**Background**

Builders of small robots and auxiliary machine axes need a compact AC servo motor with a holding brake and an absolute encoder. It bolts to a gearbox or metal arm and runs from an amplifier in a cabinet. Gear oil may stand against its flange. When power fails, the axis must stay where it is, and its position must not be lost.

**Goals**

- 0.4 kW at 4000 rpm on a 200 V three-phase supply; 1.2 N m at stall, 3.6 N m peak.
- Hold 1.2 N m at standstill without power. Release on 24 V, also when the supply is 10 % low and the motor is hot.
- Resolve 0.01° or finer within a turn, and count turns on a 6 V cabinet battery.
- Direct cost of 120 euros or less at 20,000 motors a year.

**Constraints**

- Face: 60 mm square flange, 50 h7 pilot 3 mm high, four 5.5 mm holes on a 70 mm circle for M5 screws.
- Shaft: 14 h6, ending 30 mm from the flange face, for a 5 × 5 × 20 key, with an M4 end thread.
- At most 165 mm behind the flange face; connectors at most 12 mm above the body; at most 2.2 kg.
- Shaft load: 200 N across at mid-length and 50 N along.
- Air up to 40 °C; IP65 with all plugs fitted.
- Power and brake cables end in four-way plugs of one size: contacts on a 5.3 mm square, two M2 screws on a diagonal of 8 × 23 mm. A wrong plug must never put 200 V on the brake. The encoder cable has a ten-way round plug.
- The maker is a mid-sized drives factory with machining, press, winding, electronics and assembly shops. Regional suppliers offer castings, forgings, extrusions, sintered parts, mouldings, rubber, springs, heat treatment and plating.

**Design reasoning**

## What the ratings ask for

At 4000 rpm (419 rad/s), 400 W is 0.95 N m, so stall at 1.2 N m sets the heat and 3.6 N m sets the strength.

The 200 N acts 15 mm ahead of the flange. With bearing centres at 7.5 and 109 mm behind it, the front bearing takes 200 × 124 / 101.5 = 244 N and the rear one 44 N.

The flange fixes the width, and M5 heads need a way in. The body therefore has a channel down each corner, and torque has to come from length.

## Sharing out 165 mm

| Section | Length, mm |
|---|---|
| Front bearing, brake, front winding end | 43.5 |
| Lamination stack | 50 |
| Rear winding end, connections, rear bearing | 21 |
| Gasket and encoder cap | 35.25 |
| Body behind the flange face | 149.75 |

A 30 mm rotor over 50 mm needs a gap shear of 1.2 / (2π × 0.015² × 0.05) = 17 kPa at stall, which an enclosed motor can give.

| Choice | Taken | Alternative | Why it loses |
|---|---|---|---|
| Brake | In front, bolted to the flange housing | Behind the rear bearing | Lining dust and stray flux lie beside the encoder; the code disc's overhang grows from 16 to about 40 mm |
| Body | Closed frame round the stack | Bare stack clamped between housings | Two joints to seal, and sheet edges open to oil |
| Housing metal | Aluminium | Cast iron | The castings, about 0.35 kg, gain some 0.6 kg; the motor passes 2.2 kg |
| Encoder | Disc on the motor shaft, own board | Bought closed unit | It brings its own bearings and housing, which the cost aim speaks against |
| Cogging | Two magnet rows, stepped | Skewed stack | Needs a skewed keyway or skewed slots |

## Torque without cogging

Eight poles and twelve teeth cog every 360 / 24 = 15°. The two magnet rows are stepped by half of that, 7.5°. The rotor sheet has its poles 3.75° off its tab, so turning over the second fifty sheets gives the whole step with one die.

Each tooth carries 42 turns of 0.53 mm wire, with four coils in series per phase. The estimate is 0.45 N m/A hot, so 2.7 A gives 1.2 N m. At 4000 rpm each phase generates 0.45 × 419 / 3 = 63 V, or 109 V between lines, which leaves the amplifier room on 200 V.

Phase resistance is about 1.6 Ω cold. Hot copper loses 3 × 2.7² × 1.6 × 1.35 = 47 W and the brake 7 W. On a mounting of 0.9 K/W the frame reaches about 40 + 54 × 0.9 = 89 °C. The winding is potted to carry its heat to the frame, with class F insulation.

The frame is shrunk onto the stack with 0.08 mm of interference. Aluminium outgrows steel by about 0.04 mm at 100 °C, so half the grip remains.

At 4000 rpm a 5.2 g magnet pulls outward with 12 N. Epoxy holds it, under a 0.2 mm aramid band. The gap from band to teeth is 0.5 mm.

## A brake that fits in 25 mm

Springs close the brake and a coil opens it. Six springs of 5.9 N/mm, compressed 3.88 mm, press with 137 N on a disc that rubs on two faces at a mean radius of 18 mm. At friction 0.4 this holds 137 × 2 × 18 × 0.4 = 2.0 N m; 1.2 N m needs 0.24.

The air gap is only 0.12 mm, because magnet pull falls quickly with gap. Three spacers set it, sorted by length in 0.02 mm steps. The coil should pull about 270 N hot at 21.6 V, and release up to a gap of 0.2 mm.

The yoke's three screws also clamp the front bearing: its outer ring stands 0.2 mm out of its seat, under a keeper. The keeper is stainless, to keep brake flux out of the bearing.

## One fixed bearing, one floating

The 6002 in front locates the shaft between a shoulder and a circlip. The 6000 behind slides in a steel holder. A 70 N wave washer preloads the pair, so a 50 N push on the shaft does not unload it.

Bending is worst at the 14.6 mm relief at the rear end of the front bearing's seat: 4350 N mm gives 14 MPa. At the outer keyway an 11 mm core remains, less the 4 mm end thread, and 3.6 N m gives 14 MPa in shear. Trebled at the notches, each makes some 43 MPa, against fatigue limits of C45 above 200 MPa in bending and 120 MPa in shear.

## Sixteen bits from a coarse disc

Three tracks of 120, 128 and 127 lines tell by their phases which of 128 periods is in view. Nine bits divide each period, giving 65,536 positions, or 0.0055°. The 0.61 mm period allows a 0.7 mm gap between disc and mask. A ring magnet and two latches on the board count turns on the battery; the latches, like the board's other small parts, are not drawn.

## Keeping oil out and 200 V apart

A lip seal runs in the pilot. The seam has an O-ring, and the cap and both rectangular sockets have gaskets cut 1 mm thick and squeezed to 0.75 mm against hard stops. Tapped holes outside the seals are blind.

To stay low, the sockets' floors sink into the walls. Power and brake sockets have cut-cornered cavities in different pairs, so neither plug enters the other.

## Materials and processes at 20,000 a year

| Pieces | Material | Process and what it asks |
|---|---|---|
| Front housing, frame | A380 | Die-cast with side slides; drafted, then seats machined |
| Rotor and stator sheets | M400-50A, 0.5 mm | Progressive stamping, bonded |
| Shaft; brake hub | C45 | Turned and ground; turned and hobbed |
| Bearing holder; yoke | 11SMnPb30; S235 | Turned from bar |
| Armature, brake plate | DC01 | Blanked, ground parallel, phosphated |
| Friction disc | Phenolic | Hot-pressed with its teeth, then faced |
| Spacers; balance ring; disc hub | 303; brass; 6061-T6 | Turned |
| End insulators, brake bobbin | PPS-GF40 | Moulded; thin even walls |
| Cap, sockets, encoder support | PBT-GF30 V0 | Moulded; contact pins moulded into the sockets |
| Bearing keeper; brake springs | 304 stainless | Stamped; coiled |
| Jack screws, contact pins | Brass C260 | Headed |
| Connection and encoder boards | FR4 | Etched |
| Gaskets, plug seals; slot liners, wedges | FKM; PET | Die-cut |
| Dust cap | TPE | Moulded |

Bearings, seal, magnets, code disc, sensor, hot-surface signs, springs' wire and all other screws are bought.

## Leads and order of building

1. Wind the stator, solder the connection board over its 24 pins, shrink the frame on and pot.
2. Solder the power leads to their socket outside the motor, screw it down and lay their slack along the frame wall. Then screw in the bearing holder.
3. Build the rotor and turn the energised brake onto the hub's teeth, in view. Add keeper, front bearing and circlip.
4. Screw rotor and brake into the front housing, solder the brake leads to their socket outside it and lay their slack in a housing pocket. Slide the frame over along a guide rod, against the magnets' pull, and fit the four M3 tie screws.
5. Centre the code disc on the turning shaft, fit the board, plug it in and close the cap. Stick a hot-surface sign on each side of the frame.

The encoder is reached through four cap screws. The brake needs the motor taken apart, and a potted winding cannot be rewound.

## Check against the brief

| Target | Verdict |
|---|---|
| 0.4 kW, 1.2 and 3.6 N m | To be tested |
| Hold 1.2 N m | 2.0 N m calculated; lining friction to be tested |
| Release hot at 21.6 V | To be tested |
| 0.01° | Met in resolution: 0.0055°; accuracy to be tested |
| Turn count on battery | To be tested |
| 200 N across, 50 N along | Met: 43 MPa at the shaft's notches, against 200 MPa; bearings at 244 and 44 N across, with at most 120 N of thrust, against static ratings near 2.8 and 1.9 kN; the front one's equivalent 350 N against a dynamic 5.6 kN gives (5600 / 350)³ = 4100 million turns, or 17,000 h at 4000 rpm |
| Flange and shaft sizes | Met: 60 mm square, pilot 49.99 × 3 mm, four 5.5 mm holes on 70 mm; shaft 14 h6, ending at 30 mm, 5 × 20 mm keyway, M4 |
| 165 mm behind flange | Met: 150.2 mm, over the rim of the encoder socket's dust cap |
| 12 mm above body | Met: 9.8 mm at the dust cap |
| 2.2 kg | About 1.9 kg estimated; to be weighed |
| 40 °C air | To be tested on the customer's mounting |
| IP65 | To be tested, plugs fitted |
| Gear oil at the flange | Lip seal to be tested hot at 4000 rpm; oil past it would reach the brake lining, and would call for a second lip |
| Plugs not interchangeable | Met by keying |
| Plug patterns | Met: contacts on 5.3 mm, M2 threads at 8 × 23 mm, ten round-socket pins |
| 120 euros | Not costed; quotes and shop times to be summed before release; served by die casting, one rotor sheet, one insulator for both ends and the built-in encoder |

Weak spots that stay open:

- The brake may wear only from 0.12 to 0.2 mm of gap before release is doubtful, so it is for holding, not for regular stops. A new gap of 0.14 mm leaves only 0.06 mm, and power failures in motion use it up: how many it allows must be worked out from the buyer's axis inertia and a wear test.
- Its teeth have 0.18 mm of play, about 0.8° at the shaft; the armature's 0.2 mm on its spacers can add 0.5°. The buyer must be asked whether the axis may move by that much; if not, both fits must be tightened.
- There is no temperature sensor; the amplifier must work out heating from current. If the buyer's cannot, the winding needs a thermistor.
- The encoder sits on a frame at about 89 °C at stall. Parts for the common 85 °C would fall short, so its sensor, emitter, plug and board parts are bought for 105 °C. That leaves 16 °C for their own heat; the heat test must show that it is enough.

## A hot frame and its signs

Near 90 °C the frame burns a hand that touches it, and black paint gives no warning. Each side of the frame therefore carries a yellow hot-surface sign of the 25 mm size, 23 mm wide across its rounded corners; on top, cables could hide it. The signs lie in cast recesses 0.2 mm deep, so the body stays 60 mm wide.

A sign does not stop a hand, so the manual, still to be written, must call for a guard on axes within people's reach. The machine's builder fits it, as its shape depends on the axis. Such a guard may hold heat in, so the heat test is then run with it on, and the encoder's parts must stay below their 105 °C.

design.py (build123d, millimetres) builds the pieces and their assembly, and ends with product, the parts list, where each made piece names the folder of its shop programs. Its other words: bodies: what moves as one, the first standing still; joins: how the copies of a body hold; joints: a tree, each at 0 in the pose drawn; after: joints that move first; stops: copies that meet at the end of a range; springs: their two ends; cables: drawn only; order: each copy with the way it comes from, and how far; show: about six seconds of the product at work; part_of: the larger machine; yearly: how many are made in a year; spec: the ratings, loads, sizes and flows of such a product; drives: what moves each axis; tools: tool points with their payload. Part 1 of 3:

FILE: design.py
"""AC servo motor, 60 mm frame, 0.4 kW at 4000 rpm, with a 24 V holding brake and an absolute encoder.

Pieces on the motor's axis are built with z along it, toward the rear, and y up. Stations (names that
end in _AT) count from the flange face. Pieces on top of the body are built with x to the rear and z up.
"""

import math

from build123d import *


# Body
SIDE = 60
HALF = SIDE / 2
CHANNEL_MOUTH, CHANNEL_ROOT, CHANNEL_R = 19, 19.6, 5  # corner channels: room for M5 heads and their key
EDGE_R, FRAME_EDGE_R = 1, 2
SEAM_AT, FRAME_END_AT = 31.5, 114.5
FRAME_L = FRAME_END_AT - SEAM_AT
LEAD_IN = 0.4
SLIP = 0.03  # play of a spigot in its bore
PRESS = 0.02  # grip of a plug in its header
TAP_PITCH = {2: 0.4, 2.5: 0.45, 3: 0.5, 4: 0.7}
CLEAR = {2: 2.4, 2.5: 2.9, 3: 3.4}

# Flange: the common face of 60 mm servo motors, pilot 50 h7, four holes on PCD 70
FLANGE_T, FLANGE_CORNER, FLANGE_BEVEL = 5, 4, 0.4
FLANGE_DRAFT, FLANGE_FILLET = 2, 1.5
PILOT_D, PILOT_H, PILOT_BEVEL = 49.99, 3, 0.8
BOLT_PCD, BOLT_D = 70, 5.5
BOLT_SEAT_D = 9
TIE_X, TIE_Y, NOTCH_W, NOTCH_DEPTH = 26.4, 16, 6, 3.3
TIE_L, TIE_THREAD = 35, 8

# Front bearing and seal
SEAL_D, SEAL_W, SEAL_AT = 25, 4, -2.4
SEAL_STOP_D, BEARING_RELIEF_D, BEARING_RELIEF = 23.4, 28.6, 0.5
FRONT_BEARING = dict(bore=15, ring=20.4, outside=32, width=9)  # 6002
FRONT_BEARING_AT, BALL_D = 3, 4.76
KEEPER_AT = FRONT_BEARING_AT + FRONT_BEARING["width"]
BEARING_NIP = 0.2  # the outer ring stands out of its seat, so that the yoke's screws clamp it under the keeper
SEAT_END_AT = KEEPER_AT - BEARING_NIP
KEEPER_D, KEEPER_BORE, KEEPER_T = 49.6, 27, 1
CIRCLIP_GROOVE_D, CIRCLIP_SLOT, CIRCLIP_T = 14.3, 1.1, 1  # DIN 471 15 x 1
POCKET_IN_R, POCKET_FLOOR, BOSS_W = 19.2, 2.5, 6
SPIGOT_L = 3.5
YOKE_PILOT_L, BRAKE_ROOM_MOUTH_D, BRAKE_ROOM_DRAFT = 5, 51.9, 1.5

# Brake: 6 springs x 23 N x 2 faces x radius 18 mm x friction 0.4 = 2.0 N m; it holds the rated 1.2 N m down to a friction of 0.24
# At 130 C and 21.6 V the coil pulls 270 N across the new gap, and overcomes the springs up to a gap of 0.2
YOKE_AT = KEEPER_AT + KEEPER_T
YOKE_D, YOKE_BORE, YOKE_L, YOKE_BEVEL = 50, 18.5, 15, 0.3
GROOVE_IN_D, GROOVE_OUT_D, GROOVE_DEPTH, LEAD_NOTCH_W = 26, 39, 12.2, 5.4
BRAKE_PCR, SPRING_PCR = 22.5, 22.25  # radius of spacers and screws, and of springs
MOUNT_ANGLE, SPRING_ANGLE, SPACER_ANGLE, LEAD_ANGLE = 15, 45, 75, 90  # first of each circle, and the way of the coil's leads
MOUNT_THREAD, SPACER_THREAD = 6.6, 5.2
SLEEVE_D, SLEEVE_BORE, SLEEVE_L = 3.3, 2.5, 6  # lines the leads' way through yoke and keeper
BOBBIN_WALL, BOBBIN_L, BOBBIN_PLAY, BOBBIN_FILLET = 0.8, 11.8, 0.1, 0.5
LUG_W, LUG_R = 4.6, 20.6  # a lug clocks the bobbin in the yoke's lead notch, where its gate stands free
AIR_GAP, ARMATURE_T, DISC_T, PLATE_T = 0.12, 2.8, 2.4, 2.3
ARMATURE_AT = YOKE_AT + YOKE_L + AIR_GAP
DISC_AT = ARMATURE_AT + ARMATURE_T
PLATE_AT = DISC_AT + DISC_T
PLATE_D, PLATE_BORE, ARMATURE_BORE, DISC_D = 49.6, 33, 18.6, 39  # the disc rubs only outside the plate's bore
DISC_RELIEF, DISC_BOSS_D, DISC_BOSS_H, DISC_LEAD_IN = 0.2, 31.6, 0.8, 0.8
SPACER_D, SPACER_BORE, SPACER_BEVEL, SPACER_PLAY, HEAD_NOTCH_W = 5, 3.2, 0.1, 0.2, 6.2
SPACER_L = AIR_GAP + ARMATURE_T + DISC_T  # sorted in steps of 0.02 and matched to armature and disc, for a gap of 0.10 to 0.14
SPRING_D, SPRING_WIRE, SPRING_COILS, SPRING_FREE = 4, 0.7, 10, 15
SPRING_POCKET_D, SPRING_POCKET = 4.2, 11
SPRING_FITTED = SPRING_POCKET + AIR_GAP
HUB_MODULE, HUB_TEETH, HUB_BORE, HUB_L, BACKLASH = 1, 26, 18, 8, 0.06
HUB_AT = DISC_AT + 0.5  # clears the armature
HUB_KEY_W, HUB_KEY_L, HUB_KEY_SEAT, HUB_KEYWAY = 3, 6, 1.8, 1.4  # DIN 6885 3 x 3

# Stator: 12 teeth, 42 turns a tooth, star; 0.45 N m per ampere when hot, 1.6 ohm a phase; insulation class F, potted
# At stall, winding and brake lose 55 W: on a flange of 0.9 K/W in air of 40 C the frame reaches 90 C and the winding 110 C
STACK_AT, SHEET, SHEETS = 43.5, 0.5, 100
STACK_L = SHEET * SHEETS
STACK_END_AT = STACK_AT + STACK_L
FRAME_BORE, STATOR_BORE, TEETH = 54, 31, 12
SHRINK_FIT = 0.08  # the frame goes on at 180 C; at 100 C it still grips by 0.04, and holds over 100 N m
STATOR_D = FRAME_BORE + SHRINK_FIT
TOOTH_PITCH = 360 / TEETH
TOOTH_W, TOOTH_NECK_R, TIP_R, SLOT_MOUTH, SLOT_FLOOR_R, SLOT_FILLET = 3.7, 17.1, 16.1, 2.2, 24.6, 0.5
PEG_R, PEG_SLOT_W, PEG_SLOT_L, PEG_L = 25.6, 1, 1.3, 1.5  # three radial slots centre an insulator by its pegs, however it shrinks
LINER_T, LINER_PLAY = 0.25, 0.02
WEDGE_R, WEDGE_W, WEDGE_T = 16.95, 4, 0.35  # lies on the liner's lips and closes the slot
INSULATOR_D, INSULATOR_BORE, INSULATOR_RING_H, INSULATOR_T = 52.2, 50.1, 4.6, 1.5
GUARD_R, GUARD_T, INSULATOR_H = 24.4, 1.2, 5.5  # a guard behind each coil; the rear ones carry the board
GATE_FLAT = 25.8  # a flat on the ring, behind one guard, leaves the gate's vestige 0.5 of room in the frame
LINER_AT, LINER_L = STACK_AT - INSULATOR_T, STACK_L + 2 * INSULATOR_T  # a liner laps both insulators
HORN_R, HORN_T, HORN_W, HORN_H = 15.6, 1.75, 5.8, 3.7  # keeps a coil out of the bore, and carries its terminals
NEEDLE_LANE = 1.8  # stays free between two coils for the winder's needle, 1.4 thick; copper fills 55% of a coil
COIL_FROM_R, COIL_WIDEST_R, COIL_TO_R, COIL_BACK_T, COIL_WIRE = 17.4, 23.7, 24.3, 1, 0.53
COIL_WINDOW = TOOTH_W + 2 * (LINER_T + LINER_PLAY)
PHASE_ANGLE = {"U": 240, "V": 270, "W": 300}  # its first coil
TERMINAL_R, TERMINAL_OFF, TERMINAL_D, TERMINAL_L = 16.45, 1.25, 0.7, 6.5
TERMINAL_HOLE_D, TERMINAL_SUNK, WRAP_H = 0.69, 2.2, 1.2  # a pin's barbs bite into its hole, and the potting locks it
TERMINAL_PAD_HOLE, LEAD_R, LEAD_HOLE, LEAD_D = 1.1, 23, 1, 1.2
BOARD_T = 1.6
STAR_BOARD_AT, STAR_BOARD_D, STAR_BOARD_BORE, STAR_BOARD_FLAT = STACK_END_AT + INSULATOR_H, 50, 30.4, 22.2  # the flat clears the power pins
RIB_ANGLE, RIB_R, RIB_W, RIB_PLAY = 210, 23.6, 3, 0.4  # a rib in the frame clocks the stator by a notch in its board
RELIEF_D, RELIEF_END_AT = 52.6, STAR_BOARD_AT + 0.2  # room for the rear insulator, behind the stack's shoulder
POTTING_AT, POTTING_END_AT, POTTING_BORE, POTTING_COVER = STACK_AT - INSULATOR_H, 102, 29.4, 0.8

# Rotor: 8 poles
POLES, MAGNET_ROWS, MAGNET_T, MAGNET_SPAN, BAND_T = 8, 2, 3, 40, 0.2
ROW_STEP = 180 / math.lcm(POLES, TEETH)  # half a cogging period between the rows: their cogging cancels, to 1% of the rating
CORE_D, CORE_BORE, NIB_W, NIB_H, TAB_W, TAB_H = 23.6, 16, 1, 0.5, 2.95, 1.2
RING_D, RING_BORE, RING_T = 28, 13, 3

# Shaft: end 14 h6 x 30 with a DIN 6885 keyway
SHAFT_D, SHAFT_OUT, SHAFT_STEP_AT, SHAFT_BEVEL = 14, 30, -3.5, 0.5
KEY_W, KEY_L, KEYWAY_DEPTH = 5, 20, 3
KEYWAY_ANGLE = 180
END_THREAD = 15
SEAT_FIT = 0.005  # bearing seats k5, for bearings of clearance C3
NECK_D, COLLAR_D, REAR_NECK_D, STUB_SHOULDER_D, STUB_D = 17, 21, 12.5, 8, 6
COLLAR_AT = HUB_AT + HUB_L
RELIEF_W, RELIEF_DEPTH, CORE_KEYWAY_W, CORE_KEYWAY_DEPTH = 1.1, 0.2, 3, 1.4
STUB_AT, SHAFT_END_AT, STUB_THREAD = 119, 124, 7.5

# Frame's end wall and rear bearing
END_WALL_T, CORE_MOUTH_D, CORE_DRAFT, END_WALL_FILLET = 4.5, 53.5, 1, 1.5
SEAM_RING, SEAM_GROOVE_D, GASKET_T, GASKET_GAP = 1, 56.8, 1, 0.75
REAR_BEARING = dict(bore=10, ring=15.1, outside=26, width=8)  # 6000
REAR_BEARING_AT, BEARING_FLOAT = 105, 0.02  # its outer ring slides in the holder
WAVE_OD, WAVE_ID, WAVE_T, WAVE_H = 25.6, 21.4, 0.4, 1.4  # 70 N, more than the rated thrust
WAVE_AT = REAR_BEARING_AT + REAR_BEARING["width"]
HOLDER_SEAT_D, HOLDER_SPIGOT_L, HOLDER_D, HOLDER_T, HOLDER_BORE = 31, 11.5, 49.6, 4, 14  # the spigot keeps the leads off the shaft
HOLDER_PCR = 21.5
EARTH_R, EARTH_ANGLE, EARTH_BOSS_D, EARTH_BOSS_H = 20, 140, 7, 1.5
TAG_T, TAG_EYE_AT, TAG_TURN = 0.3, 10.5, 255
LOCK_D, LOCK_W, LOCK_T = 6.2, 1.3, 0.8  # DIN 127 B M3

# Encoder
SUPPORT_AT = FRAME_END_AT + HOLDER_T
SUPPORT_D, SUPPORT_H, SUPPORT_WALL, SUPPORT_SPIGOT_L = 37.4, 10, 1.4, 2  # leaves 0.7 between disc and mask
SUPPORT_FILLET = SUPPORT_WALL / 2
POST_PCR, POST_ANGLE, POST_D, POST_TIE_W = 21, 90, 5, 2
TRACK_R, EMITTER_D, EMITTER_H, EMITTER_SEAT_H, WIRE_SLOT_W = 12.5, 4, 4, 3, 3.4
EMITTER_LEAD_Z, EMITTER_LEAD_L, EMITTER_PITCH, EMITTER_PAD_R, EMITTER_PAD_HOLE = 1.5, 4, 2, 21.5, 0.8
CODE_DISC_AT, CODE_DISC_D, CODE_DISC_BORE, CODE_DISC_T = 125, 32, 10, 1
# Three vernier tracks: their phases tell which of the middle track's 128 periods is in view, and 9 bits divide that period
CODE_LINES, TRACK_PITCH, TRACK_W, MASK_SLITS = (120, 128, 127), 1.1, 0.8, 4
TURN_MAGNET_D, TURN_MAGNET_BORE, TURN_MAGNET_T = 12, 8, 3  # two latches on the board count its turns, also on the battery
DISC_FLANGE_D, DISC_FLANGE_T = 16, 1.5
SENSOR_L, SENSOR_W, SENSOR_H, MASK_T = 5, 4, 1.5, 0.3
ENCODER_BOARD_AT, ENCODER_BOARD_D, ENCODER_BOARD_BORE = SUPPORT_AT + SUPPORT_H, 48, 7
HEADER_Y, HEADER_PITCH, HEADER_H, PLUG_H = -12, 1.25, 4.2, 7  # latched, 6 ways

# Cap
CAP_AT, CAP_L, CAP_FLANGE_T = FRAME_END_AT + GASKET_GAP, 34.5, 6
CAP_INSET, CAP_TOP, CAP_DRAFT, CAP_WALL, CAP_END_R = 0.15, 29.4, 0.6, 2, 0.8
SCOOP_X, SCOOP_Y, SCOOP_R = 23.6, 12.6, 3
CAP_SCREW_X, CAP_SCREW_Y, CAP_BORE_D, CAP_BORE_DEPTH, CAP_THREAD = 26.2, 15.5, 4.9, 2.4, 6.5
CAP_STOP_D, CAP_STOP_PLAY = 4.6, 0.2  # feet through the gasket take the screws' force
CAP_RIB_X, CAP_RIB_Y, CAP_PILOT_D, CAP_PILOT_DEPTH = 14.2, 20.4, 1.7, 7
CAP_FILLET, CAP_CORNER_R = 1, 1.8  # inside: round the end wall, and between the side walls
CAP_PAD_W, CAP_PAD_T = 19, 3.4  # the roof is thickened round the encoder socket's seal

# Encoder socket and dust cap
ROUND_AT, ROUND_SEAT = 140.5, 28.4
ROUND_PLATE_L, ROUND_PLATE_W, ROUND_PLATE_T, ROUND_PLATE_R = 18.6, 38, 1.6, 1.5
ROUND_SCREW_X, ROUND_SCREW_Y = 6.6, 16.2
ROUND_D, ROUND_BORE, ROUND_H, ROUND_HOLE_D, ROUND_SPIGOT_D, ROUND_SPIGOT_L = 16.4, 13.4, 9.6, 13.1, 13, 2.8
ROUND_RING, ROUND_GROOVE_D, ROUND_RECESS, ROUND_PIN_PITCH = 1.5, 15.4, 2, 2.4  # the O-ring seals radially, so the plate bears no load from it
LATCH_Z, LATCH_W, LATCH_D = 4.5, 1.5, 15.5  # groove for the plug's latch
DUST_D, DUST_H, DUST_RIM_D, DUST_TOP_T, DUST_TOP_R, DUST_TAB, DUST_TAB_T = 18.6, 10, 19.4, 1.8, 0.8, 17, 0.9
DUST_GRIP = 0.4  # the soft cap stretches by this much

# Brake and power sockets: four-way plugs of one size, keyed so that neither fits the other's socket
BRAKE_SOCKET_AT, POWER_SOCKET_AT = 13.5, 104
SOCKET_W, SOCKET_SCREW_X, SOCKET_SCREW_Y = 32, 4, 11.5
BRAKE_BASE_L, BRAKE_BASE_T, BRAKE_BASE_R, BRAKE_H, BRAKE_NOSE_H = 17.2, 2.3, 4.2, 8, 6
POWER_BASE_L, POWER_BASE_T, POWER_BASE_R, POWER_H, POWER_NOSE_H = 19.4, 1.6, 2.5, 7, 4.5
BLOCK_L, BLOCK_W, BRAKE_BLOCK_R, POWER_BLOCK_R = 15.8, 7.5, 3.4, 2
RAMP_W, RAMP_H, NOSE_BEVEL = 0.7, 1.8, 0.3  # lead-ins for the power plug
NOSE_L, NOSE_W, NOSE_R, CAVITY, CAVITY_PITCH, CAVITY_KEY = 11.4, 12.8, 0.8, 3.7, 5.3, 0.9
CAVITY_DEPTH, FLOOR_T, WINDOW_PLAY = 5.5, 2, 0.2
SCREW_WELL_D, SCREW_WELL_DEPTH, INSERT_WELL_D, INSERT_SUNK = 5.5, 2.4, 3.8, 0.4
INSERT_D, INSERT_L = 3, 4
INSERT_LIP, INSERT_LIP_T = 0.8, 0.8
GASKET_L, GASKET_W, GASKET_ROOM = 15.2, 17, 0.6
PLUG_SEAL_W, PLUG_SEAL_T, PLUG_SEAL_LOBE = 15.3, 1, 9.2
JACK_D, JACK_H, JACK_SLOT, JACK_SLOT_DEPTH = 4.6, 4.6, 0.6, 0.7
JACK_L, JACK_THREAD, JACK_SHOULDER_D = 6, 3, 3.6
PIN_D, PIN_L, PIN_COLLAR_D, PIN_COLLAR_T, PIN_TAIL = 1, 6.6, 1.7, 0.6, 2.4
DRAFT = 1

# The key travels taped to the body
TAPE_W, TAPE_L, TAPE_T, TAPE_TEETH, TAPE_TOOTH = 18, 35.6, 0.15, 15, 0.5

# Hot-surface signs, one on each side of the frame, as cables may lie along its top
SIGN_AT, SIGN_W, SIGN_T, SIGN_SUNK = 73, 25, 0.1, 0.2  # sunk, so that the body stays 60 wide
SIGN_H = SIGN_W * math.sqrt(3) / 2

BASE = (Align.CENTER, Align.CENTER, Align.MIN)
HANG = (Align.CENTER, Align.CENTER, Align.MAX)


# ---------------------------------------------------------------- shared sketches and features


def tan(degrees):
    return math.tan(math.radians(degrees))


def turned(x, y, degrees):
    a = math.radians(degrees)
    return x * math.cos(a) - y * math.sin(a), x * math.sin(a) + y * math.cos(a)


def circle_of(radius, count, first=0):
    return [turned(radius, 0, first + k * 360 / count) for k in range(count)]


def four(x, y):
    return [(x, y), (-x, y), (-x, -y), (x, -y)]


def mirrored(quarter):
    """The corners (x, y, radius) of a whole outline, from those of its first quadrant."""
    half = quarter + [(-x, y, r) for x, y, r in reversed(quarter)]
    return half + [(x, -y, r) for x, y, r in reversed(half)]


def outline(corners, plane=Plane.XY):
    """A polygon through corners (x, y) or (x, y, radius)."""
    if sum(a[0] * b[1] - a[1] * b[0] for a, b in zip(corners, corners[1:] + corners[:1])) < 0:
        corners = corners[::-1]
    with BuildSketch(plane) as sketch:
        with BuildLine():
            Polyline(*[c[:2] for c in corners], close=True)
        make_face()
        rounds = [c for c in corners if len(c) > 2 and c[2]]
        for radius in sorted({c[2] for c in rounds}):
            spots = [c[:2] for c in rounds if c[2] == radius]
            fillet([v for v in sketch.vertices() if any(math.dist((v.X, v.Y), s) < 1e-4 for s in spots)], radius)
    return sketch.sketch


def section(points):
    """Half the section of a round piece, through (diameter, z)."""
    return outline([(d / 2, z) for d, z in points], Plane.XZ)


def ring_points(outside, bore, length, bevel):
    return [(bore + 2 * bevel, 0), (outside - 2 * bevel, 0), (outside, bevel), (outside, length - bevel),
            (outside - 2 * bevel, length), (bore + 2 * bevel, length), (bore, length - bevel), (bore, bevel)]


def drill_depth(d, thread):
    return thread + 3 * TAP_PITCH[d]


def tapped_hole(d, thread, depth=None):
    """A blind tapped hole, from z = 0 downward, with the drill's point."""
    core, depth = d - TAP_PITCH[d], depth or drill_depth(d, thread)
    with BuildPart() as hole:
        revolve(section([(0, 0), (d, 0), (d, -thread), (core, -thread), (core, -depth), (0, -depth - core / 2 / tan(70))]), Axis.Z)
    return hole.part


def body_corners(inset=0, top=HALF):
    side, mouth, root = HALF - inset, CHANNEL_MOUTH - inset, CHANNEL_ROOT - inset
    return mirrored([(side, mouth, FRAME_EDGE_R - inset), (root, root, CHANNEL_R), (mouth, min(top, side), FRAME_EDGE_R - inset)])


def top_of(z):
    """The body's top face at station z, with its x toward the rear."""
    return Plane((0, HALF, z), x_dir=(0, 0, 1), z_dir=(0, 1, 0))


def side_of(z, way, depth=0):
    """The body's side face at station z, or a plane that deep in it, with its y up."""
    return Plane((way * (HALF - depth), 0, z), x_dir=(0, 0, -way), z_dir=(way, 0, 0))


def window(play=WINDOW_PLAY, depth=7.5):
    """The opening under a socket, from z = 0 downward."""
    with BuildPart() as opening:
        with BuildSketch(Plane.XY.offset(-depth)):
            RectangleRounded(NOSE_L + play, NOSE_W + play, NOSE_R + play / 2)
        extrude(amount=depth, taper=-2)
    return opening.part


def gear_sketch(tip_d, root_d, thinning):
    """Involute teeth of the brake hub, 20 degrees; one tooth lies on +x."""
    pitch_r = HUB_MODULE * HUB_TEETH / 2
    base_r = pitch_r * math.cos(math.radians(20))

    def flank(r, side, tooth):
        roll = math.acos(min(base_r / r, 1))
        half = (math.pi * HUB_MODULE / 2 - thinning) / (2 * pitch_r) + tan(20) - math.radians(20) - math.tan(roll) + roll
        return turned(r, 0, tooth * 360 / HUB_TEETH + side * math.degrees(half))

    radii = (root_d / 2, pitch_r, tip_d / 2)
    with BuildSketch() as sketch:
        with BuildLine():
            for k in range(HUB_TEETH):
                ThreePointArc(*[flank(r, -1, k) for r in radii])
                RadiusArc(flank(tip_d / 2, -1, k), flank(tip_d / 2, 1, k), -tip_d / 2)
                ThreePointArc(*[flank(r, 1, k) for r in reversed(radii)])
                RadiusArc(flank(root_d / 2, 1, k), flank(root_d / 2, -1, k + 1), -root_d / 2)
        make_face()
    return sketch.sketch


# ---------------------------------------------------------------- housings

TIE_SPOTS = four(TIE_X, TIE_Y)
BOLT_SPOTS = circle_of(BOLT_PCD / 2, 4, 45)
MOUNT_SPOTS = circle_of(BRAKE_PCR, 3, MOUNT_ANGLE)
CAP_SPOTS = four(CAP_SCREW_X, CAP_SCREW_Y)
HOLDER_SPOTS = circle_of(HOLDER_PCR, 3)
POST_SPOTS = circle_of(POST_PCR, 3, POST_ANGLE)
EARTH_SPOT = turned(EARTH_R, 0, EARTH_ANGLE)
BRAKE_SCREW_SPOTS = [(SOCKET_SCREW_X, SOCKET_SCREW_Y), (-SOCKET_SCREW_X, -SOCKET_SCREW_Y)]
PLUG_SCREW_SPOTS = [(-x, y) for x, y in BRAKE_SCREW_SPOTS]
BRAKE_SOCKET_THREAD, POWER_SOCKET_THREAD, SOCKET_RUN_OUT = 5.1, 4.5, 0.7  # blind, as they lie outside the gaskets


def front_shell(ahead=0, behind=0):
    """The outside of the front housing; ahead and behind lengthen it."""
    reach = HALF + 2
    lean = CHANNEL_ROOT + (CHANNEL_MOUTH - CHANNEL_ROOT) * (reach - CHANNEL_ROOT) / (HALF - CHANNEL_ROOT)
    corner = HALF - FLANGE_CORNER / 2
    back = Plane((corner, corner, FLANGE_T), z_dir=(*turned(tan(FLANGE_DRAFT), 0, 45), 1))
    with BuildPart() as channel:
        extrude(outline([(reach, lean), (reach, reach), (lean, reach), (CHANNEL_ROOT, CHANNEL_ROOT, CHANNEL_R)]), SEAM_AT + behind + 1)
        split(bisect_by=back, keep=Keep.TOP)
        fillet([e for e in channel.faces().sort_by(Axis.Z)[0].edges() if max(e.center().X, e.center().Y) < reach - 0.1], FLANGE_FILLET)
    with BuildPart() as shell:
        flange = mirrored([(HALF, HALF - FLANGE_CORNER, 0), (HALF - FLANGE_CORNER, HALF, 0)])
        extrude(outline(flange, Plane.XY.offset(-ahead)), ahead + SEAM_AT + behind)
        with PolarLocations(0, 4):
            add(channel.part, mode=Mode.SUBTRACT)
        on_flats = [e for e in shell.edges() if max(abs(e.center().X), abs(e.center().Y)) > HALF - 1e-3]
        fillet([e for e in on_flats if FLANGE_T - 0.5 < e.center().Z < SEAM_AT - 1], EDGE_R)
        chamfer(shell.faces().sort_by(Axis.Z)[0].edges(), FLANGE_BEVEL + ahead)
    return shell.part


SPIGOT_D, SPIGOT_END_AT = FRAME_BORE - SLIP, SEAM_AT + SPIGOT_L
LANDS_AT = KEEPER_AT + YOKE_PILOT_L + 0.5
BRAKE_ROOM_D = BRAKE_ROOM_MOUTH_D - 2 * (SPIGOT_END_AT - LANDS_AT) * tan(BRAKE_ROOM_DRAFT)


def front_pockets():
    """Three pockets that thin the wall round the front bearing; the ribs between them carry and centre the brake."""
    with BuildPart() as pockets:
        with BuildSketch(Plane.XY.offset(LANDS_AT)) as mouths:
            Circle(BRAKE_ROOM_D / 2 - 0.1)
            Circle(POCKET_IN_R, mode=Mode.SUBTRACT)
            with PolarLocations(BRAKE_PCR, 3, MOUNT_ANGLE):
                Rectangle(2 * BOSS_W, BOSS_W, mode=Mode.SUBTRACT)
            fillet(mouths.vertices(), FLANGE_FILLET)
        extrude(amount=POCKET_FLOOR - LANDS_AT, taper=BRAKE_ROOM_DRAFT)
        fillet(pockets.edges().group_by(Axis.Z)[0], 0.8)
    return pockets.part


SEAL_SEAT = [(SEAL_D + 2 * LEAD_IN, -PILOT_H), (SEAL_D, -PILOT_H + LEAD_IN), (SEAL_D, SEAL_AT + SEAL_W), (SEAL_STOP_D, SEAL_AT + SEAL_W),
             (SEAL_STOP_D, FRONT_BEARING_AT - BEARING_RELIEF)]
BRAKE_SEAT = [(BRAKE_ROOM_D, LANDS_AT), (YOKE_D, KEEPER_AT + YOKE_PILOT_L), (YOKE_D, SEAT_END_AT),
              (FRONT_BEARING["outside"] + 2 * LEAD_IN, SEAT_END_AT), (FRONT_BEARING["outside"], SEAT_END_AT - LEAD_IN),
              (FRONT_BEARING["outside"], FRONT_BEARING_AT), (BEARING_RELIEF_D, FRONT_BEARING_AT), (BEARING_RELIEF_D, FRONT_BEARING_AT - BEARING_RELIEF)]


def make_front_housing():
    with BuildPart() as housing:
        add(front_shell())
        Cylinder(PILOT_D / 2, PILOT_H, align=HANG)
        chamfer(housing.edges().group_by(Axis.Z)[0], PILOT_BEVEL)
        with Locations((0, 0, SEAM_AT)):
            Cylinder(SPIGOT_D / 2, SPIGOT_L, align=BASE)
        chamfer(housing.edges().group_by(Axis.Z)[-1], LEAD_IN)
        revolve(section([(0, -PILOT_H), *SEAL_SEAT, *BRAKE_SEAT[::-1], (BRAKE_ROOM_MOUTH_D, SPIGOT_END_AT), (0, SPIGOT_END_AT)]), Axis.Z, mode=Mode.SUBTRACT)
        add(front_pockets(), mode=Mode.SUBTRACT)
        with Locations(*[(x, y, FLANGE_T) for x, y in BOLT_SPOTS]):
            Cylinder(BOLT_D / 2, FLANGE_T, align=HANG, mode=Mode.SUBTRACT)
            Cylinder(BOLT_SEAT_D / 2, FLANGE_T, align=BASE, mode=Mode.SUBTRACT)
        with BuildSketch():
            with Locations(*[(x + math.copysign(NOTCH_W / 2, x), y) for x, y in TIE_SPOTS]):
                SlotCenterToCenter(NOTCH_W, NOTCH_W)
        extrude(amount=NOTCH_DEPTH, mode=Mode.SUBTRACT)
        with Locations(*TIE_SPOTS):
            Cylinder(CLEAR[3] / 2, SEAM_AT, align=BASE, mode=Mode.SUBTRACT)
        with Locations(*[(x, y, SEAT_END_AT) for x, y in MOUNT_SPOTS]):
            add(tapped_hole(3, MOUNT_THREAD), mode=Mode.SUBTRACT)
        with Locations(top_of(BRAKE_SOCKET_AT)):
            add(window(), mode=Mode.SUBTRACT)
            with Locations(*BRAKE_SCREW_SPOTS):
                add(tapped_hole(2.5, BRAKE_SOCKET_THREAD, BRAKE_SOCKET_THREAD + SOCKET_RUN_OUT), mode=Mode.SUBTRACT)
    return housing.part


WALL_Z = FRAME_L - END_WALL_T
STACK_SEAT = [(SEAM_GROOVE_D, 0), (SEAM_GROOVE_D, GASKET_GAP), (FRAME_BORE + 2 * LEAD_IN, GASKET_GAP), (FRAME_BORE, GASKET_GAP + LEAD_IN),
              (FRAME_BORE, STACK_END_AT - SEAM_AT), (RELIEF_D, STACK_END_AT - SEAM_AT), (RELIEF_D, RELIEF_END_AT - SEAM_AT)]


def clocking_rib():
    with BuildPart() as rib:
        with BuildSketch(Plane.XY.offset(RELIEF_END_AT + 0.2 - SEAM_AT)):
            with PolarLocations(RIB_R + RIB_W / 2, 1, RIB_ANGLE):
                RectangleRounded(RIB_W, RIB_W, 0.8)
        extrude(amount=FRAME_END_AT - END_WALL_T - RELIEF_END_AT, taper=-2)
    return rib.part


def frame_room(ahead=0):
    """The frame's inside as cast, with the earth screw's boss and the stator's rib."""
    with BuildPart() as room:
        with BuildSketch(Plane.XY.offset(-ahead)):
            Circle(CORE_MOUTH_D / 2 + ahead * tan(CORE_DRAFT))
        extrude(amount=ahead + WALL_Z, taper=CORE_DRAFT)
        fillet(room.edges().group_by(Axis.Z)[-1], END_WALL_FILLET)
        with Locations((*EARTH_SPOT, WALL_Z)):
            Cone(EARTH_BOSS_D / 2 - 0.2, EARTH_BOSS_D / 2, EARTH_BOSS_H, align=HANG, mode=Mode.SUBTRACT)
        add(clocking_rib(), mode=Mode.SUBTRACT)
    return room.part


def gasket_pocket():
    """Sinks the power socket's gasket into the frame, and leaves it room to bulge."""
    with BuildPart() as pocket:
        with BuildSketch():
            RectangleRounded(GASKET_L + 2 * GASKET_ROOM, GASKET_W + 2 * GASKET_ROOM, 1.5)
        extrude(amount=-GASKET_GAP, taper=5)
    return pocket.part


def make_frame():
    with BuildPart() as frame:
        extrude(outline(body_corners()), FRAME_L)
        add(frame_room(), mode=Mode.SUBTRACT)
        revolve(section([(0, 0), *STACK_SEAT, (0, STACK_SEAT[-1][1])]), Axis.Z, mode=Mode.SUBTRACT)
        revolve(section([(0, WALL_Z), (HOLDER_SEAT_D, WALL_Z), (HOLDER_SEAT_D, FRAME_L - LEAD_IN), (HOLDER_SEAT_D + 2 * LEAD_IN, FRAME_L), (0, FRAME_L)]),
                Axis.Z, mode=Mode.SUBTRACT)
        with Locations(*[Location((x, y, 0), (180, 0, 0)) for x, y in TIE_SPOTS]):
            add(tapped_hole(3, TIE_THREAD), mode=Mode.SUBTRACT)
        with Locations(*[(x, y, FRAME_L) for x, y in CAP_SPOTS]):
            add(tapped_hole(2.5, CAP_THREAD), mode=Mode.SUBTRACT)
        with Locations(*[(x, y, FRAME_L) for x, y in HOLDER_SPOTS]):
            Cylinder(2.5 / 2, END_WALL_T, align=HANG, mode=Mode.SUBTRACT)
        with Locations((*EARTH_SPOT, FRAME_L)):
            Cylinder(3 / 2, END_WALL_T + EARTH_BOSS_H, align=HANG, mode=Mode.SUBTRACT)
        with Locations(top_of(POWER_SOCKET_AT - SEAM_AT)):
            add(window(), mode=Mode.SUBTRACT)
            add(gasket_pocket(), mode=Mode.SUBTRACT)
            with Locations(*PLUG_SCREW_SPOTS):
                add(tapped_hole(2.5, POWER_SOCKET_THREAD, POWER_SOCKET_THREAD + SOCKET_RUN_OUT), mode=Mode.SUBTRACT)
        for way in (1, -1):  # recesses for the hot-surface signs
            with BuildSketch(side_of(SIGN_AT - SEAM_AT, way)):
                RectangleRounded(SIGN_W + 2, SIGN_H + 2, 1.5)
            extrude(amount=-SIGN_SUNK, taper=5, mode=Mode.SUBTRACT)
    return frame.part


HOLDER_FLOOR, HOLDER_BEARING_D = WAVE_AT + WAVE_H - FRAME_END_AT, REAR_BEARING["outside"] + BEARING_FLOAT
HOLDER_OUTSIDE = [(HOLDER_SEAT_D - SLIP - 2 * LEAD_IN, -HOLDER_SPIGOT_L), (HOLDER_SEAT_D - SLIP, LEAD_IN - HOLDER_SPIGOT_L), (HOLDER_SEAT_D - SLIP, 0), (HOLDER_D, 0)]
HOLDER_INSIDE = [(HOLDER_BEARING_D + 2 * LEAD_IN, -HOLDER_SPIGOT_L), (HOLDER_BEARING_D, LEAD_IN - HOLDER_SPIGOT_L),
                 (HOLDER_BEARING_D, HOLDER_FLOOR), (HOLDER_BORE, HOLDER_FLOOR), (HOLDER_BORE, HOLDER_T - LEAD_IN), (HOLDER_BORE + 2 * LEAD_IN, HOLDER_T)]


def make_bearing_holder():
    """Carries the floating bearing, and is the encoder's base."""
    with BuildPart() as holder:
        revolve(section([*HOLDER_OUTSIDE, (HOLDER_D, HOLDER_T - LEAD_IN), (HOLDER_D - 2 * LEAD_IN, HOLDER_T), *HOLDER_INSIDE[::-1]]), Axis.Z)
        with Locations(*HOLDER_SPOTS):
            Cylinder(CLEAR[2.5] / 2, HOLDER_T, align=BASE, mode=Mode.SUBTRACT)
        with Locations(*POST_SPOTS):
            Cylinder(2 / 2, HOLDER_T, align=BASE, mode=Mode.SUBTRACT)
    return holder.part


ROUND_Z = ROUND_AT - CAP_AT
CAP_SEAT = Plane((0, ROUND_SEAT, ROUND_Z), x_dir=(0, 0, 1), z_dir=(0, 1, 0))
CAP_SEAT_FROM = ROUND_Z - ROUND_PLATE_L / 2 - 0.2
ROUND_SCREW_SPOTS = four(ROUND_SCREW_X, ROUND_SCREW_Y)


def cap_room():
    """The cap's inside, with two ribs for the encoder socket's screws and a pad for its seal."""
    side, top, mouth = HALF - CAP_INSET - CAP_WALL, CAP_TOP - CAP_WALL, CHANNEL_MOUTH - CAP_WALL
    x, y = SCOOP_X - CAP_WALL, SCOOP_Y - CAP_WALL
    with BuildPart() as ribs:
        with BuildSketch(Plane.XY.offset(CAP_SEAT_FROM)):
            with Locations(*[(way * (CAP_RIB_X + 5), CAP_RIB_Y + 5) for way in (1, -1)]):
                RectangleRounded(10, 10, 1.5)
            with Locations((0, ROUND_SEAT - CAP_PAD_T + 5)):
                RectangleRounded(CAP_PAD_W, 10, 1.5)
        extrude(amount=CAP_L - CAP_SEAT_FROM, taper=-CAP_DRAFT)
        with Locations((0, HALF, CAP_L)):
            Box(SIDE, SIDE, CAP_WALL, align=HANG)
        fillet(ribs.edges(Select.NEW).group_by(Axis.Z)[0], CAP_FILLET)
    with BuildPart() as room:
        corners = [(side, y - 0.6, CAP_CORNER_R), (x, y, 4), (x - 0.4, mouth + 0.3, CAP_CORNER_R), (mouth + 0.3, x - 0.4, 2), (mouth, top, CAP_CORNER_R)]
        extrude(outline(mirrored(corners)), CAP_L - CAP_WALL)
        draft(room.faces().filter_by(Plane.XY, reverse=True), Plane.XY, DRAFT)
        fillet(room.edges().group_by(Axis.Z)[-1], CAP_FILLET)
        add(ribs.part, mode=Mode.SUBTRACT)
    return room.part


def make_cap():
    with BuildPart() as cap:
        extrude(outline(body_corners(CAP_INSET, CAP_TOP)), CAP_L, taper=CAP_DRAFT)
        for i, j in four(1, 1):  # scoops behind the flange let the driver reach the screws
            scoop = [(SCOOP_X, SCOOP_Y, SCOOP_R), (HALF + 2, SCOOP_Y - 0.8, 0), (HALF + 2, HALF - 6, 0), (SCOOP_X - 0.6, HALF - 6, 0)]
            extrude(outline([(i * x, j * y, r) for x, y, r in scoop], Plane.XY.offset(CAP_L)), CAP_L - CAP_FLANGE_T, dir=(0, 0, -1), taper=CAP_DRAFT, mode=Mode.SUBTRACT)
        ridges = [e for e in cap.edges() if e.length > CAP_L - CAP_FLANGE_T - 0.1 and e.center().Z > CAP_L / 2 + 1]
        fillet([e for e in ridges if abs(e.center().X) > HALF - 1 or (abs(e.center().X) < SCOOP_X and abs(e.center().Y) > CHANNEL_MOUTH)], EDGE_R)
        fillet(cap.edges().group_by(Axis.Z)[-1], CAP_END_R / 2)
        add(cap_room(), mode=Mode.SUBTRACT)
        with Locations(*CAP_SPOTS):
            Cylinder(CAP_STOP_D / 2, GASKET_GAP, align=HANG)
        with Locations(*[(x, y, CAP_FLANGE_T) for x, y in CAP_SPOTS]):
            Cylinder(CAP_BORE_D / 2, CAP_BORE_DEPTH, align=HANG, mode=Mode.SUBTRACT)
            Cylinder(CLEAR[2.5] / 2, CAP_FLANGE_T + GASKET_GAP, align=HANG, mode=Mode.SUBTRACT)
        with Locations((0, ROUND_SEAT, CAP_SEAT_FROM)):
            Box(SIDE, 3, CAP_L, align=(Align.CENTER, Align.MIN, Align.MIN), mode=Mode.SUBTRACT)
        with Locations(CAP_SEAT):
            Cylinder(ROUND_HOLE_D / 2, CAP_PAD_T + 1, align=HANG, mode=Mode.SUBTRACT)
            Cylinder(ROUND_GROOVE_D / 2, ROUND_RECESS, align=HANG, mode=Mode.SUBTRACT)
            Cone(ROUND_GROOVE_D / 2, ROUND_GROOVE_D / 2 + LEAD_IN * tan(30), LEAD_IN, align=HANG, mode=Mode.SUBTRACT)
            with Locations(*ROUND_SCREW_SPOTS):
                Cone(CAP_PILOT_D / 2 - 0.05, CAP_PILOT_D / 2, CAP_PILOT_DEPTH, align=HANG, mode=Mode.SUBTRACT)
        with BuildSketch(CAP_SEAT):  # coring between the screws
            with Locations((0, ROUND_SCREW_Y), (0, -ROUND_SCREW_Y)):
                SlotOverall(2 * ROUND_SCREW_X - 5, CAP_PILOT_D)
        extrude(amount=-CAP_PILOT_DEPTH, taper=DRAFT, mode=Mode.SUBTRACT)
    return cap.part


def make_cap_gasket():
    with BuildPart() as gasket:
        with BuildSketch():
            add(outline(body_corners()))
            Circle(HOLDER_D / 2 + 0.3, mode=Mode.SUBTRACT)
            with Locations(*CAP_SPOTS):
                Circle((CAP_STOP_D + CAP_STOP_PLAY) / 2, mode=Mode.SUBTRACT)
        extrude(amount=GASKET_T)
    return gasket.part


# ---------------------------------------------------------------- stator

SLOT_NECK = turned(TOOTH_NECK_R, -TOOTH_W / 2, TOOTH_PITCH / 2)
SLOT_HALF_W = SLOT_NECK[1] + (SLOT_FLOOR_R - SLOT_NECK[0]) * tan(TOOTH_PITCH / 2)
PEG_SPOTS = circle_of(PEG_R, 3)


def slot_corners():
    """One winding slot, lying along +x."""
    side = [(STATOR_BORE / 2 - 1, SLOT_MOUTH / 2, 0), (TIP_R, SLOT_MOUTH / 2, 0), (*SLOT_NECK, 0), (SLOT_FLOOR_R, SLOT_HALF_W, SLOT_FILLET)]
    return [(x, -y, r) for x, y, r in side] + side[::-1]


def make_stator_lamination():
    with BuildPart() as lamination:
        with BuildSketch():
            Circle(STATOR_D / 2)
            Circle(STATOR_BORE / 2, mode=Mode.SUBTRACT)
            slot = outline(slot_corners())
            with PolarLocations(0, TEETH, TOOTH_PITCH / 2):
                add(slot, mode=Mode.SUBTRACT)
            with PolarLocations(PEG_R, len(PEG_SPOTS)):
                SlotOverall(PEG_SLOT_L, PEG_SLOT_W, mode=Mode.SUBTRACT)
        extrude(amount=SHEET)
    return lamination.part


LIP_ANGLE = math.degrees(math.atan2(SLOT_NECK[1] - SLOT_MOUTH / 2, SLOT_NECK[0] - TIP_R))
LIP_FOLD, FLOOR_FOLD = LIP_ANGLE - TOOTH_PITCH / 2, 90 + TOOTH_PITCH / 2


def liner_side(inset):
    """The mouth, neck and floor corner of a slot's side, that far inside the iron."""
    corners = [((TIP_R, SLOT_MOUTH / 2), LIP_ANGLE, 0), (SLOT_NECK, LIP_ANGLE, LIP_FOLD), ((SLOT_FLOOR_R, SLOT_HALF_W), TOOTH_PITCH / 2, FLOOR_FOLD)]
    return [tuple(a + b for a, b in zip(spot, turned(-inset * tan(fold / 2), -inset, heading))) for spot, heading, fold in corners]


def make_slot_liner():
    """Covers the slot's floor and flanks, and with its lips the backs of the tooth tips, right up to the mouth."""

    def face(inset, radius):
        side = [(x, y, r) for (x, y), r in zip(liner_side(inset), (0, radius, radius))]
        return [(x, -y, r) for x, y, r in side] + side[::-1]

    with BuildPart() as liner:
        extrude(outline(face(LINER_PLAY, 2 * LINER_T) + face(LINER_PLAY + LINER_T, LINER_T)[::-1]), LINER_L)
    return liner.part


def make_slot_wedge():
    with BuildPart() as wedge:
        with BuildSketch():
            RectangleRounded(LINER_L, WEDGE_W, 1)
        extrude(amount=WEDGE_T)
    return wedge.part


TOOTH_TERMINALS = [(TERMINAL_R, -TERMINAL_OFF), (TERMINAL_R, TERMINAL_OFF)]
TERMINAL_SPOTS = [turned(*spot, k * TOOTH_PITCH) for k in range(TEETH) for spot in TOOTH_TERMINALS]
TERMINAL_AT = STACK_END_AT + HORN_H - TERMINAL_SUNK


def make_end_insulator():
    side = [(HORN_R, HORN_W / 2), (HORN_R + 0.35, HORN_W / 2), (TOOTH_NECK_R - 0.1, TOOTH_W / 2), (HORN_R + HORN_T, TOOTH_W / 2)]
    horn = outline([(x, -y) for x, y in side] + side[::-1])
    with BuildPart() as insulator:
        lean = 2 * INSULATOR_RING_H * tan(DRAFT)
        revolve(section([(INSULATOR_BORE, 0), (INSULATOR_D, 0), (INSULATOR_D - lean, INSULATOR_RING_H), (INSULATOR_BORE + lean, INSULATOR_RING_H)]), Axis.Z)
        split(bisect_by=Plane((0, GATE_FLAT, 0), z_dir=(0, 1, tan(DRAFT))), keep=Keep.BOTTOM)
        with BuildSketch():
            with PolarLocations(TERMINAL_R, TEETH):
                Rectangle(PEG_R - TERMINAL_R, TOOTH_W, align=(Align.MIN, Align.CENTER))
        extrude(amount=INSULATOR_T)
        with BuildSketch():
            with PolarLocations(0, TEETH):
                add(horn)
        extrude(amount=HORN_H, taper=DRAFT)
        with BuildSketch():
            with PolarLocations(GUARD_R + GUARD_T / 2, TEETH):
                RectangleRounded(GUARD_T, TOOTH_W - 0.2, 0.3)
        extrude(amount=INSULATOR_H, taper=DRAFT)
        with Locations(*PEG_SPOTS):
            Cone(PEG_SLOT_W / 2 - 0.1, PEG_SLOT_W / 2 - 0.03, PEG_L, align=HANG)
        with Locations(*[(x, y, HORN_H) for x, y in TERMINAL_SPOTS]):
            Cylinder(TERMINAL_HOLE_D / 2, TERMINAL_SUNK, align=HANG, mode=Mode.SUBTRACT)
    return insulator.part


def make_terminal_pin():
    with BuildPart() as pin:
        Cylinder(TERMINAL_D / 2, TERMINAL_L, align=BASE)
        chamfer(pin.edges().filter_by(GeomType.CIRCLE), 0.2)
    return pin.part


def coil_build(r):
    """How thick a coil is at r along its tooth, beside the needle's lane."""
    return r * tan(TOOTH_PITCH / 2) - NEEDLE_LANE / 2 / math.cos(math.radians(TOOTH_PITCH / 2)) - COIL_WINDOW / 2


def make_coil():
    """A tooth coil on +x, about the middle of the stack; the winder wraps both its ends round the tooth's terminal pins."""
    wrap_z = STACK_L / 2 + HORN_H + 0.1
    with BuildPart() as coil:
        for r, build in ((COIL_FROM_R, coil_build(COIL_FROM_R)), (COIL_WIDEST_R, coil_build(COIL_WIDEST_R)), (COIL_TO_R, COIL_BACK_T)):
            with BuildSketch(Plane.YZ.offset(r)):
                RectangleRounded(COIL_WINDOW + 2 * build, LINER_L + 2 * build, build)
        loft(ruled=True)
        Box(STATOR_D, COIL_WINDOW, LINER_L, mode=Mode.SUBTRACT)
        with Locations(*[Location((x + 0.5, y, wrap_z + WRAP_H / 2), (0, 120, 0)) for x, y in TOOTH_TERMINALS]):
            Cylinder(COIL_WIRE / 2, 3, align=BASE)
        with Locations(*[(x, y, wrap_z) for x, y in TOOTH_TERMINALS]):
            Cylinder(TERMINAL_D / 2 + COIL_WIRE, WRAP_H, align=BASE)
            Cylinder(TERMINAL_D / 2, WRAP_H, align=BASE, mode=Mode.SUBTRACT)
    return coil.part


COIL_ANGLES = {phase: [first + 3 * TOOTH_PITCH * k for k in range(TEETH // 3)] for phase, first in PHASE_ANGLE.items()}
LEAD_SPOTS = {phase: turned(LEAD_R, 0, first - TOOTH_PITCH / 2) for phase, first in PHASE_ANGLE.items()}


def star_board_sketch(z=0):
    with BuildSketch(Plane.XY.offset(z)) as sketch:
        Circle(STAR_BOARD_D / 2)
        Circle(STAR_BOARD_BORE / 2, mode=Mode.SUBTRACT)
        with Locations((0, STAR_BOARD_FLAT)):
            Rectangle(STAR_BOARD_D, STAR_BOARD_D / 2, align=(Align.CENTER, Align.MIN), mode=Mode.SUBTRACT)
        with PolarLocations(RIB_R + RIB_W / 2, 1, RIB_ANGLE):
            RectangleRounded(RIB_W + 2 * RIB_PLAY, RIB_W + 2 * RIB_PLAY, 1, mode=Mode.SUBTRACT)
    return sketch.sketch


def make_connection_board():
    with BuildPart() as board:
        with BuildSketch():
            add(star_board_sketch())
            with Locations(*TERMINAL_SPOTS):
                Circle(TERMINAL_PAD_HOLE / 2, mode=Mode.SUBTRACT)
            with Locations(*LEAD_SPOTS.values()):
                Circle(LEAD_HOLE / 2, mode=Mode.SUBTRACT)
        extrude(amount=BOARD_T)
    return board.part

def make_potting():
    """Epoxy, cast in the frame round a mandrel, under vacuum. It seals winding, terminals and board in, and leads their heat to the frame."""
    ring, liner_end = (INSULATOR_D + INSULATOR_BORE) / 2, LINER_AT + LINER_L
    as_cast = [(CORE_MOUTH_D - 2 * (z - SEAM_AT) * tan(CORE_DRAFT), z) for z in (RELIEF_END_AT, POTTING_END_AT)]
    lane, floor, insulator, coil = NEEDLE_LANE - 2 * LINER_PLAY, SLOT_FLOOR_R - LINER_PLAY - LINER_T, make_end_insulator(), make_coil()
    with BuildPart() as resin:
        revolve(section([(STATOR_BORE, LINER_AT), (STATOR_BORE, POTTING_AT + LEAD_IN), (STATOR_BORE + 2 * LEAD_IN, POTTING_AT), (FRAME_BORE, POTTING_AT),
                         (FRAME_BORE, STACK_AT), (ring, STACK_AT), (ring, LINER_AT)]), Axis.Z)
        revolve(section([(STATOR_BORE, liner_end), (ring, liner_end), (ring, STACK_END_AT), (RELIEF_D, STACK_END_AT), (RELIEF_D, RELIEF_END_AT), *as_cast,
                         (POTTING_BORE, POTTING_END_AT), (POTTING_BORE, STACK_END_AT + RING_T + 0.5), (STATOR_BORE, STACK_END_AT + RING_T - 0.5)]), Axis.Z)
        with BuildSketch(Plane.XY.offset(LINER_AT)):  # each slot's mouth and lane; the fine gaps that the resin also fills are left out
            for start, end in ((STATOR_BORE / 2 + 0.05, WEDGE_R), (WEDGE_R + WEDGE_T, floor)):
                with PolarLocations(start, TEETH, TOOTH_PITCH / 2):
                    Rectangle(end - start, lane, align=(Align.MIN, Align.CENTER))
        extrude(amount=LINER_L)
        with Locations(Location((0, 0, STACK_AT), (180, 0, 0)), (0, 0, STACK_END_AT)):
            add(insulator, mode=Mode.SUBTRACT)
        with Locations((0, 0, STACK_AT + STACK_L / 2)):
            with PolarLocations(0, TEETH):
                add(coil, mode=Mode.SUBTRACT)
        extrude(star_board_sketch(STAR_BOARD_AT), BOARD_T, mode=Mode.SUBTRACT)
        for z, way in ((TERMINAL_AT, BASE), (STACK_AT - HORN_H + TERMINAL_SUNK, HANG)):
            with Locations(*[(x, y, z) for x, y in TERMINAL_SPOTS]):
                Cylinder(TERMINAL_D / 2, TERMINAL_L if way == BASE else TERMINAL_SUNK, align=way, mode=Mode.SUBTRACT)
        with Locations(*[(x, y, POTTING_END_AT) for x, y in LEAD_SPOTS.values()]):
            Cylinder(LEAD_D / 2 + 0.1, POTTING_END_AT - STAR_BOARD_AT, align=HANG, mode=Mode.SUBTRACT)
        with Locations((0, 0, SEAM_AT)):
            add(clocking_rib(), mode=Mode.SUBTRACT)
        with Locations((0, STAR_BOARD_FLAT + POTTING_COVER, STAR_BOARD_AT + 0.5)):  # the plug that shuts the window leaves room for the power pins
            Box(NOSE_W + 1, HALF, STACK_L, align=(Align.CENTER, Align.MIN, Align.MIN), mode=Mode.SUBTRACT)
    return resin.part


# ---------------------------------------------------------------- rotor


def step(small, large, z, way=1, bevel=SHAFT_BEVEL):
    """A shoulder at z with a lead-in on the larger diameter, which lies that way from it."""
    return [(small, z), (large - 2 * bevel, z), (large, z + way * bevel)]


FRONT_SEAT_D, REAR_SEAT_D = FRONT_BEARING["bore"] + SEAT_FIT, REAR_BEARING["bore"] + SEAT_FIT
# Each half of the shaft, from its end to the collar
SHAFT_FRONT = [(SHAFT_D - 2 * SHAFT_BEVEL, -SHAFT_OUT), (SHAFT_D, SHAFT_BEVEL - SHAFT_OUT), (SHAFT_D, SHAFT_STEP_AT - 1), (FRONT_SEAT_D, SHAFT_STEP_AT),
               (FRONT_SEAT_D, KEEPER_AT), (NECK_D, KEEPER_AT), (NECK_D, HUB_AT - SHAFT_BEVEL), (HUB_BORE - SLIP, HUB_AT), (HUB_BORE - SLIP, COLLAR_AT), (COLLAR_D, COLLAR_AT)]
SHAFT_REAR = [(STUB_D - SLIP - 2 * LEAD_IN, SHAFT_END_AT), (STUB_D - SLIP, SHAFT_END_AT - LEAD_IN), (STUB_D - SLIP, STUB_AT), (STUB_SHOULDER_D, STUB_AT),
              *step(STUB_SHOULDER_D, REAR_SEAT_D, WAVE_AT + SHAFT_BEVEL, -1), (REAR_SEAT_D, REAR_BEARING_AT), (REAR_NECK_D, REAR_BEARING_AT),
              (REAR_NECK_D, STACK_END_AT + RING_T + 1), (RING_BORE - SLIP, STACK_END_AT + RING_T),
              *step(RING_BORE - SLIP, CORE_BORE - SLIP, STACK_END_AT - 0.2, -1, LEAD_IN), (CORE_BORE - SLIP, STACK_AT), (COLLAR_D, STACK_AT)]
# Grooves: floor diameter, front edge, width
SHAFT_GROOVES = [(CIRCLIP_GROOVE_D, FRONT_BEARING_AT - CIRCLIP_SLOT, CIRCLIP_SLOT), (FRONT_BEARING["bore"] - 2 * RELIEF_DEPTH, KEEPER_AT - RELIEF_W, RELIEF_W),
                 (CORE_BORE - 2 * RELIEF_DEPTH, STACK_AT, RELIEF_W), (REAR_BEARING["bore"] - 2 * RELIEF_DEPTH, REAR_BEARING_AT, RELIEF_W)]
HUB_KEY_AT = HUB_AT + HUB_L / 2 - 0.2
# Keyways: floor from the axis, width, from, to
SHAFT_KEYWAYS = [(SHAFT_D / 2 - KEYWAY_DEPTH, KEY_W, -SHAFT_OUT - KEY_W, KEY_L - SHAFT_OUT),
                 (HUB_BORE / 2 - HUB_KEY_SEAT, HUB_KEY_W, HUB_KEY_AT - HUB_KEY_L / 2, HUB_KEY_AT + HUB_KEY_L / 2),
                 (CORE_BORE / 2 - CORE_KEYWAY_DEPTH, CORE_KEYWAY_W, STACK_AT - CORE_KEYWAY_W / 2, STACK_END_AT + CORE_KEYWAY_W / 2)]


def make_shaft():
    with BuildPart() as shaft:
        revolve(section([(0, -SHAFT_OUT), *SHAFT_FRONT, *SHAFT_REAR[::-1], (0, SHAFT_END_AT)]), Axis.Z)
        for floor, z, width in SHAFT_GROOVES:
            revolve(section([(floor, z), (COLLAR_D, z), (COLLAR_D, z + width), (floor, z + width)]), Axis.Z, mode=Mode.SUBTRACT)
        for floor, width, start, end in SHAFT_KEYWAYS:
            with BuildSketch(Plane((floor, 0, (start + end) / 2), x_dir=(0, 0, 1), z_dir=(1, 0, 0))):
                SlotOverall(end - start, width)
            extrude(amount=COLLAR_D / 2, mode=Mode.SUBTRACT)
        for d, thread, end in ((4, END_THREAD, Location((0, 0, -SHAFT_OUT), (180, 0, 0))), (3, STUB_THREAD, Location((0, 0, SHAFT_END_AT)))):
            with Locations(end):
                add(tapped_hole(d, thread), mode=Mode.SUBTRACT)
                Cone(0, d / 2 + LEAD_IN, (d / 2 + LEAD_IN) / tan(30), align=HANG, mode=Mode.SUBTRACT)  # 60 degree centre
    return shaft.part


NIB_ANGLE = 180 / POLES + ROW_STEP / 2
MAGNET_ANGLES = [[k * 360 / POLES + way * ROW_STEP / 2 for k in range(POLES)] for way in (1, -1)]


def make_rotor_lamination():
    """Its poles lie half a row's step off its tab; the sheets of the second row are turned over, which gives the whole step."""
    with BuildPart() as lamination:
        with BuildSketch():
            Circle(CORE_D / 2)
            with PolarLocations(CORE_D / 2, POLES, NIB_ANGLE):  # nibs space the magnets
                Rectangle(2 * NIB_H, NIB_W)
            Circle(CORE_BORE / 2, mode=Mode.SUBTRACT)
            with Locations((CORE_BORE / 2, 0)):
                Rectangle(2 * TAB_H, TAB_W)
        extrude(amount=SHEET)
    return lamination.part


MAGNET_L, MAGNET_D = STACK_L / MAGNET_ROWS, CORE_D + 2 * MAGNET_T


def make_magnet():
    with BuildPart() as magnet:
        revolve(outline([(CORE_D / 2, 0), (MAGNET_D / 2, 0), (MAGNET_D / 2, MAGNET_L), (CORE_D / 2, MAGNET_L)], Plane.XZ.rotated((0, 0, -MAGNET_SPAN / 2))), Axis.Z, MAGNET_SPAN)
    return magnet.part


def tube(outside, bore, length):
    with BuildPart() as piece:
        Cylinder(outside / 2, length, align=BASE)
        Cylinder(bore / 2, length, align=BASE, mode=Mode.SUBTRACT)
    return piece.part


def bevelled_ring(outside, bore, length, bevel):
    with BuildPart() as piece:
        revolve(section(ring_points(outside, bore, length, bevel)), Axis.Z)
    return piece.part


def make_magnet_band():
    return tube(MAGNET_D + 2 * BAND_T, MAGNET_D, STACK_L)


def make_balance_ring():
    return bevelled_ring(RING_D, RING_BORE, RING_T, LEAD_IN)


# ---------------------------------------------------------------- brake

SPRING_SPOTS = circle_of(SPRING_PCR, 6, SPRING_ANGLE)
SPACER_SPOTS = circle_of(BRAKE_PCR, 3, SPACER_ANGLE)
LEAD_WAY = turned(BRAKE_PCR, 0, LEAD_ANGLE)
KEEPER_NOTCHES = [(MOUNT_ANGLE, CLEAR[3]), (LEAD_ANGLE, LEAD_NOTCH_W)]  # first angle and width of each set of three
ARMATURE_NOTCHES = [(SPACER_ANGLE, SPACER_D + SPACER_PLAY), (MOUNT_ANGLE, HEAD_NOTCH_W)]
PLATE_NOTCHES = [(SPACER_ANGLE, CLEAR[3]), (MOUNT_ANGLE, HEAD_NOTCH_W)]


def notched_ring(outside, bore, thickness, notches):
    with BuildPart() as ring:
        with BuildSketch():
            Circle(outside / 2)
            Circle(bore / 2, mode=Mode.SUBTRACT)
            for first, width in notches:
                with PolarLocations(BRAKE_PCR + width / 2, 3, first):
                    SlotCenterToCenter(width, width, mode=Mode.SUBTRACT)
        extrude(amount=thickness)
    return ring.part
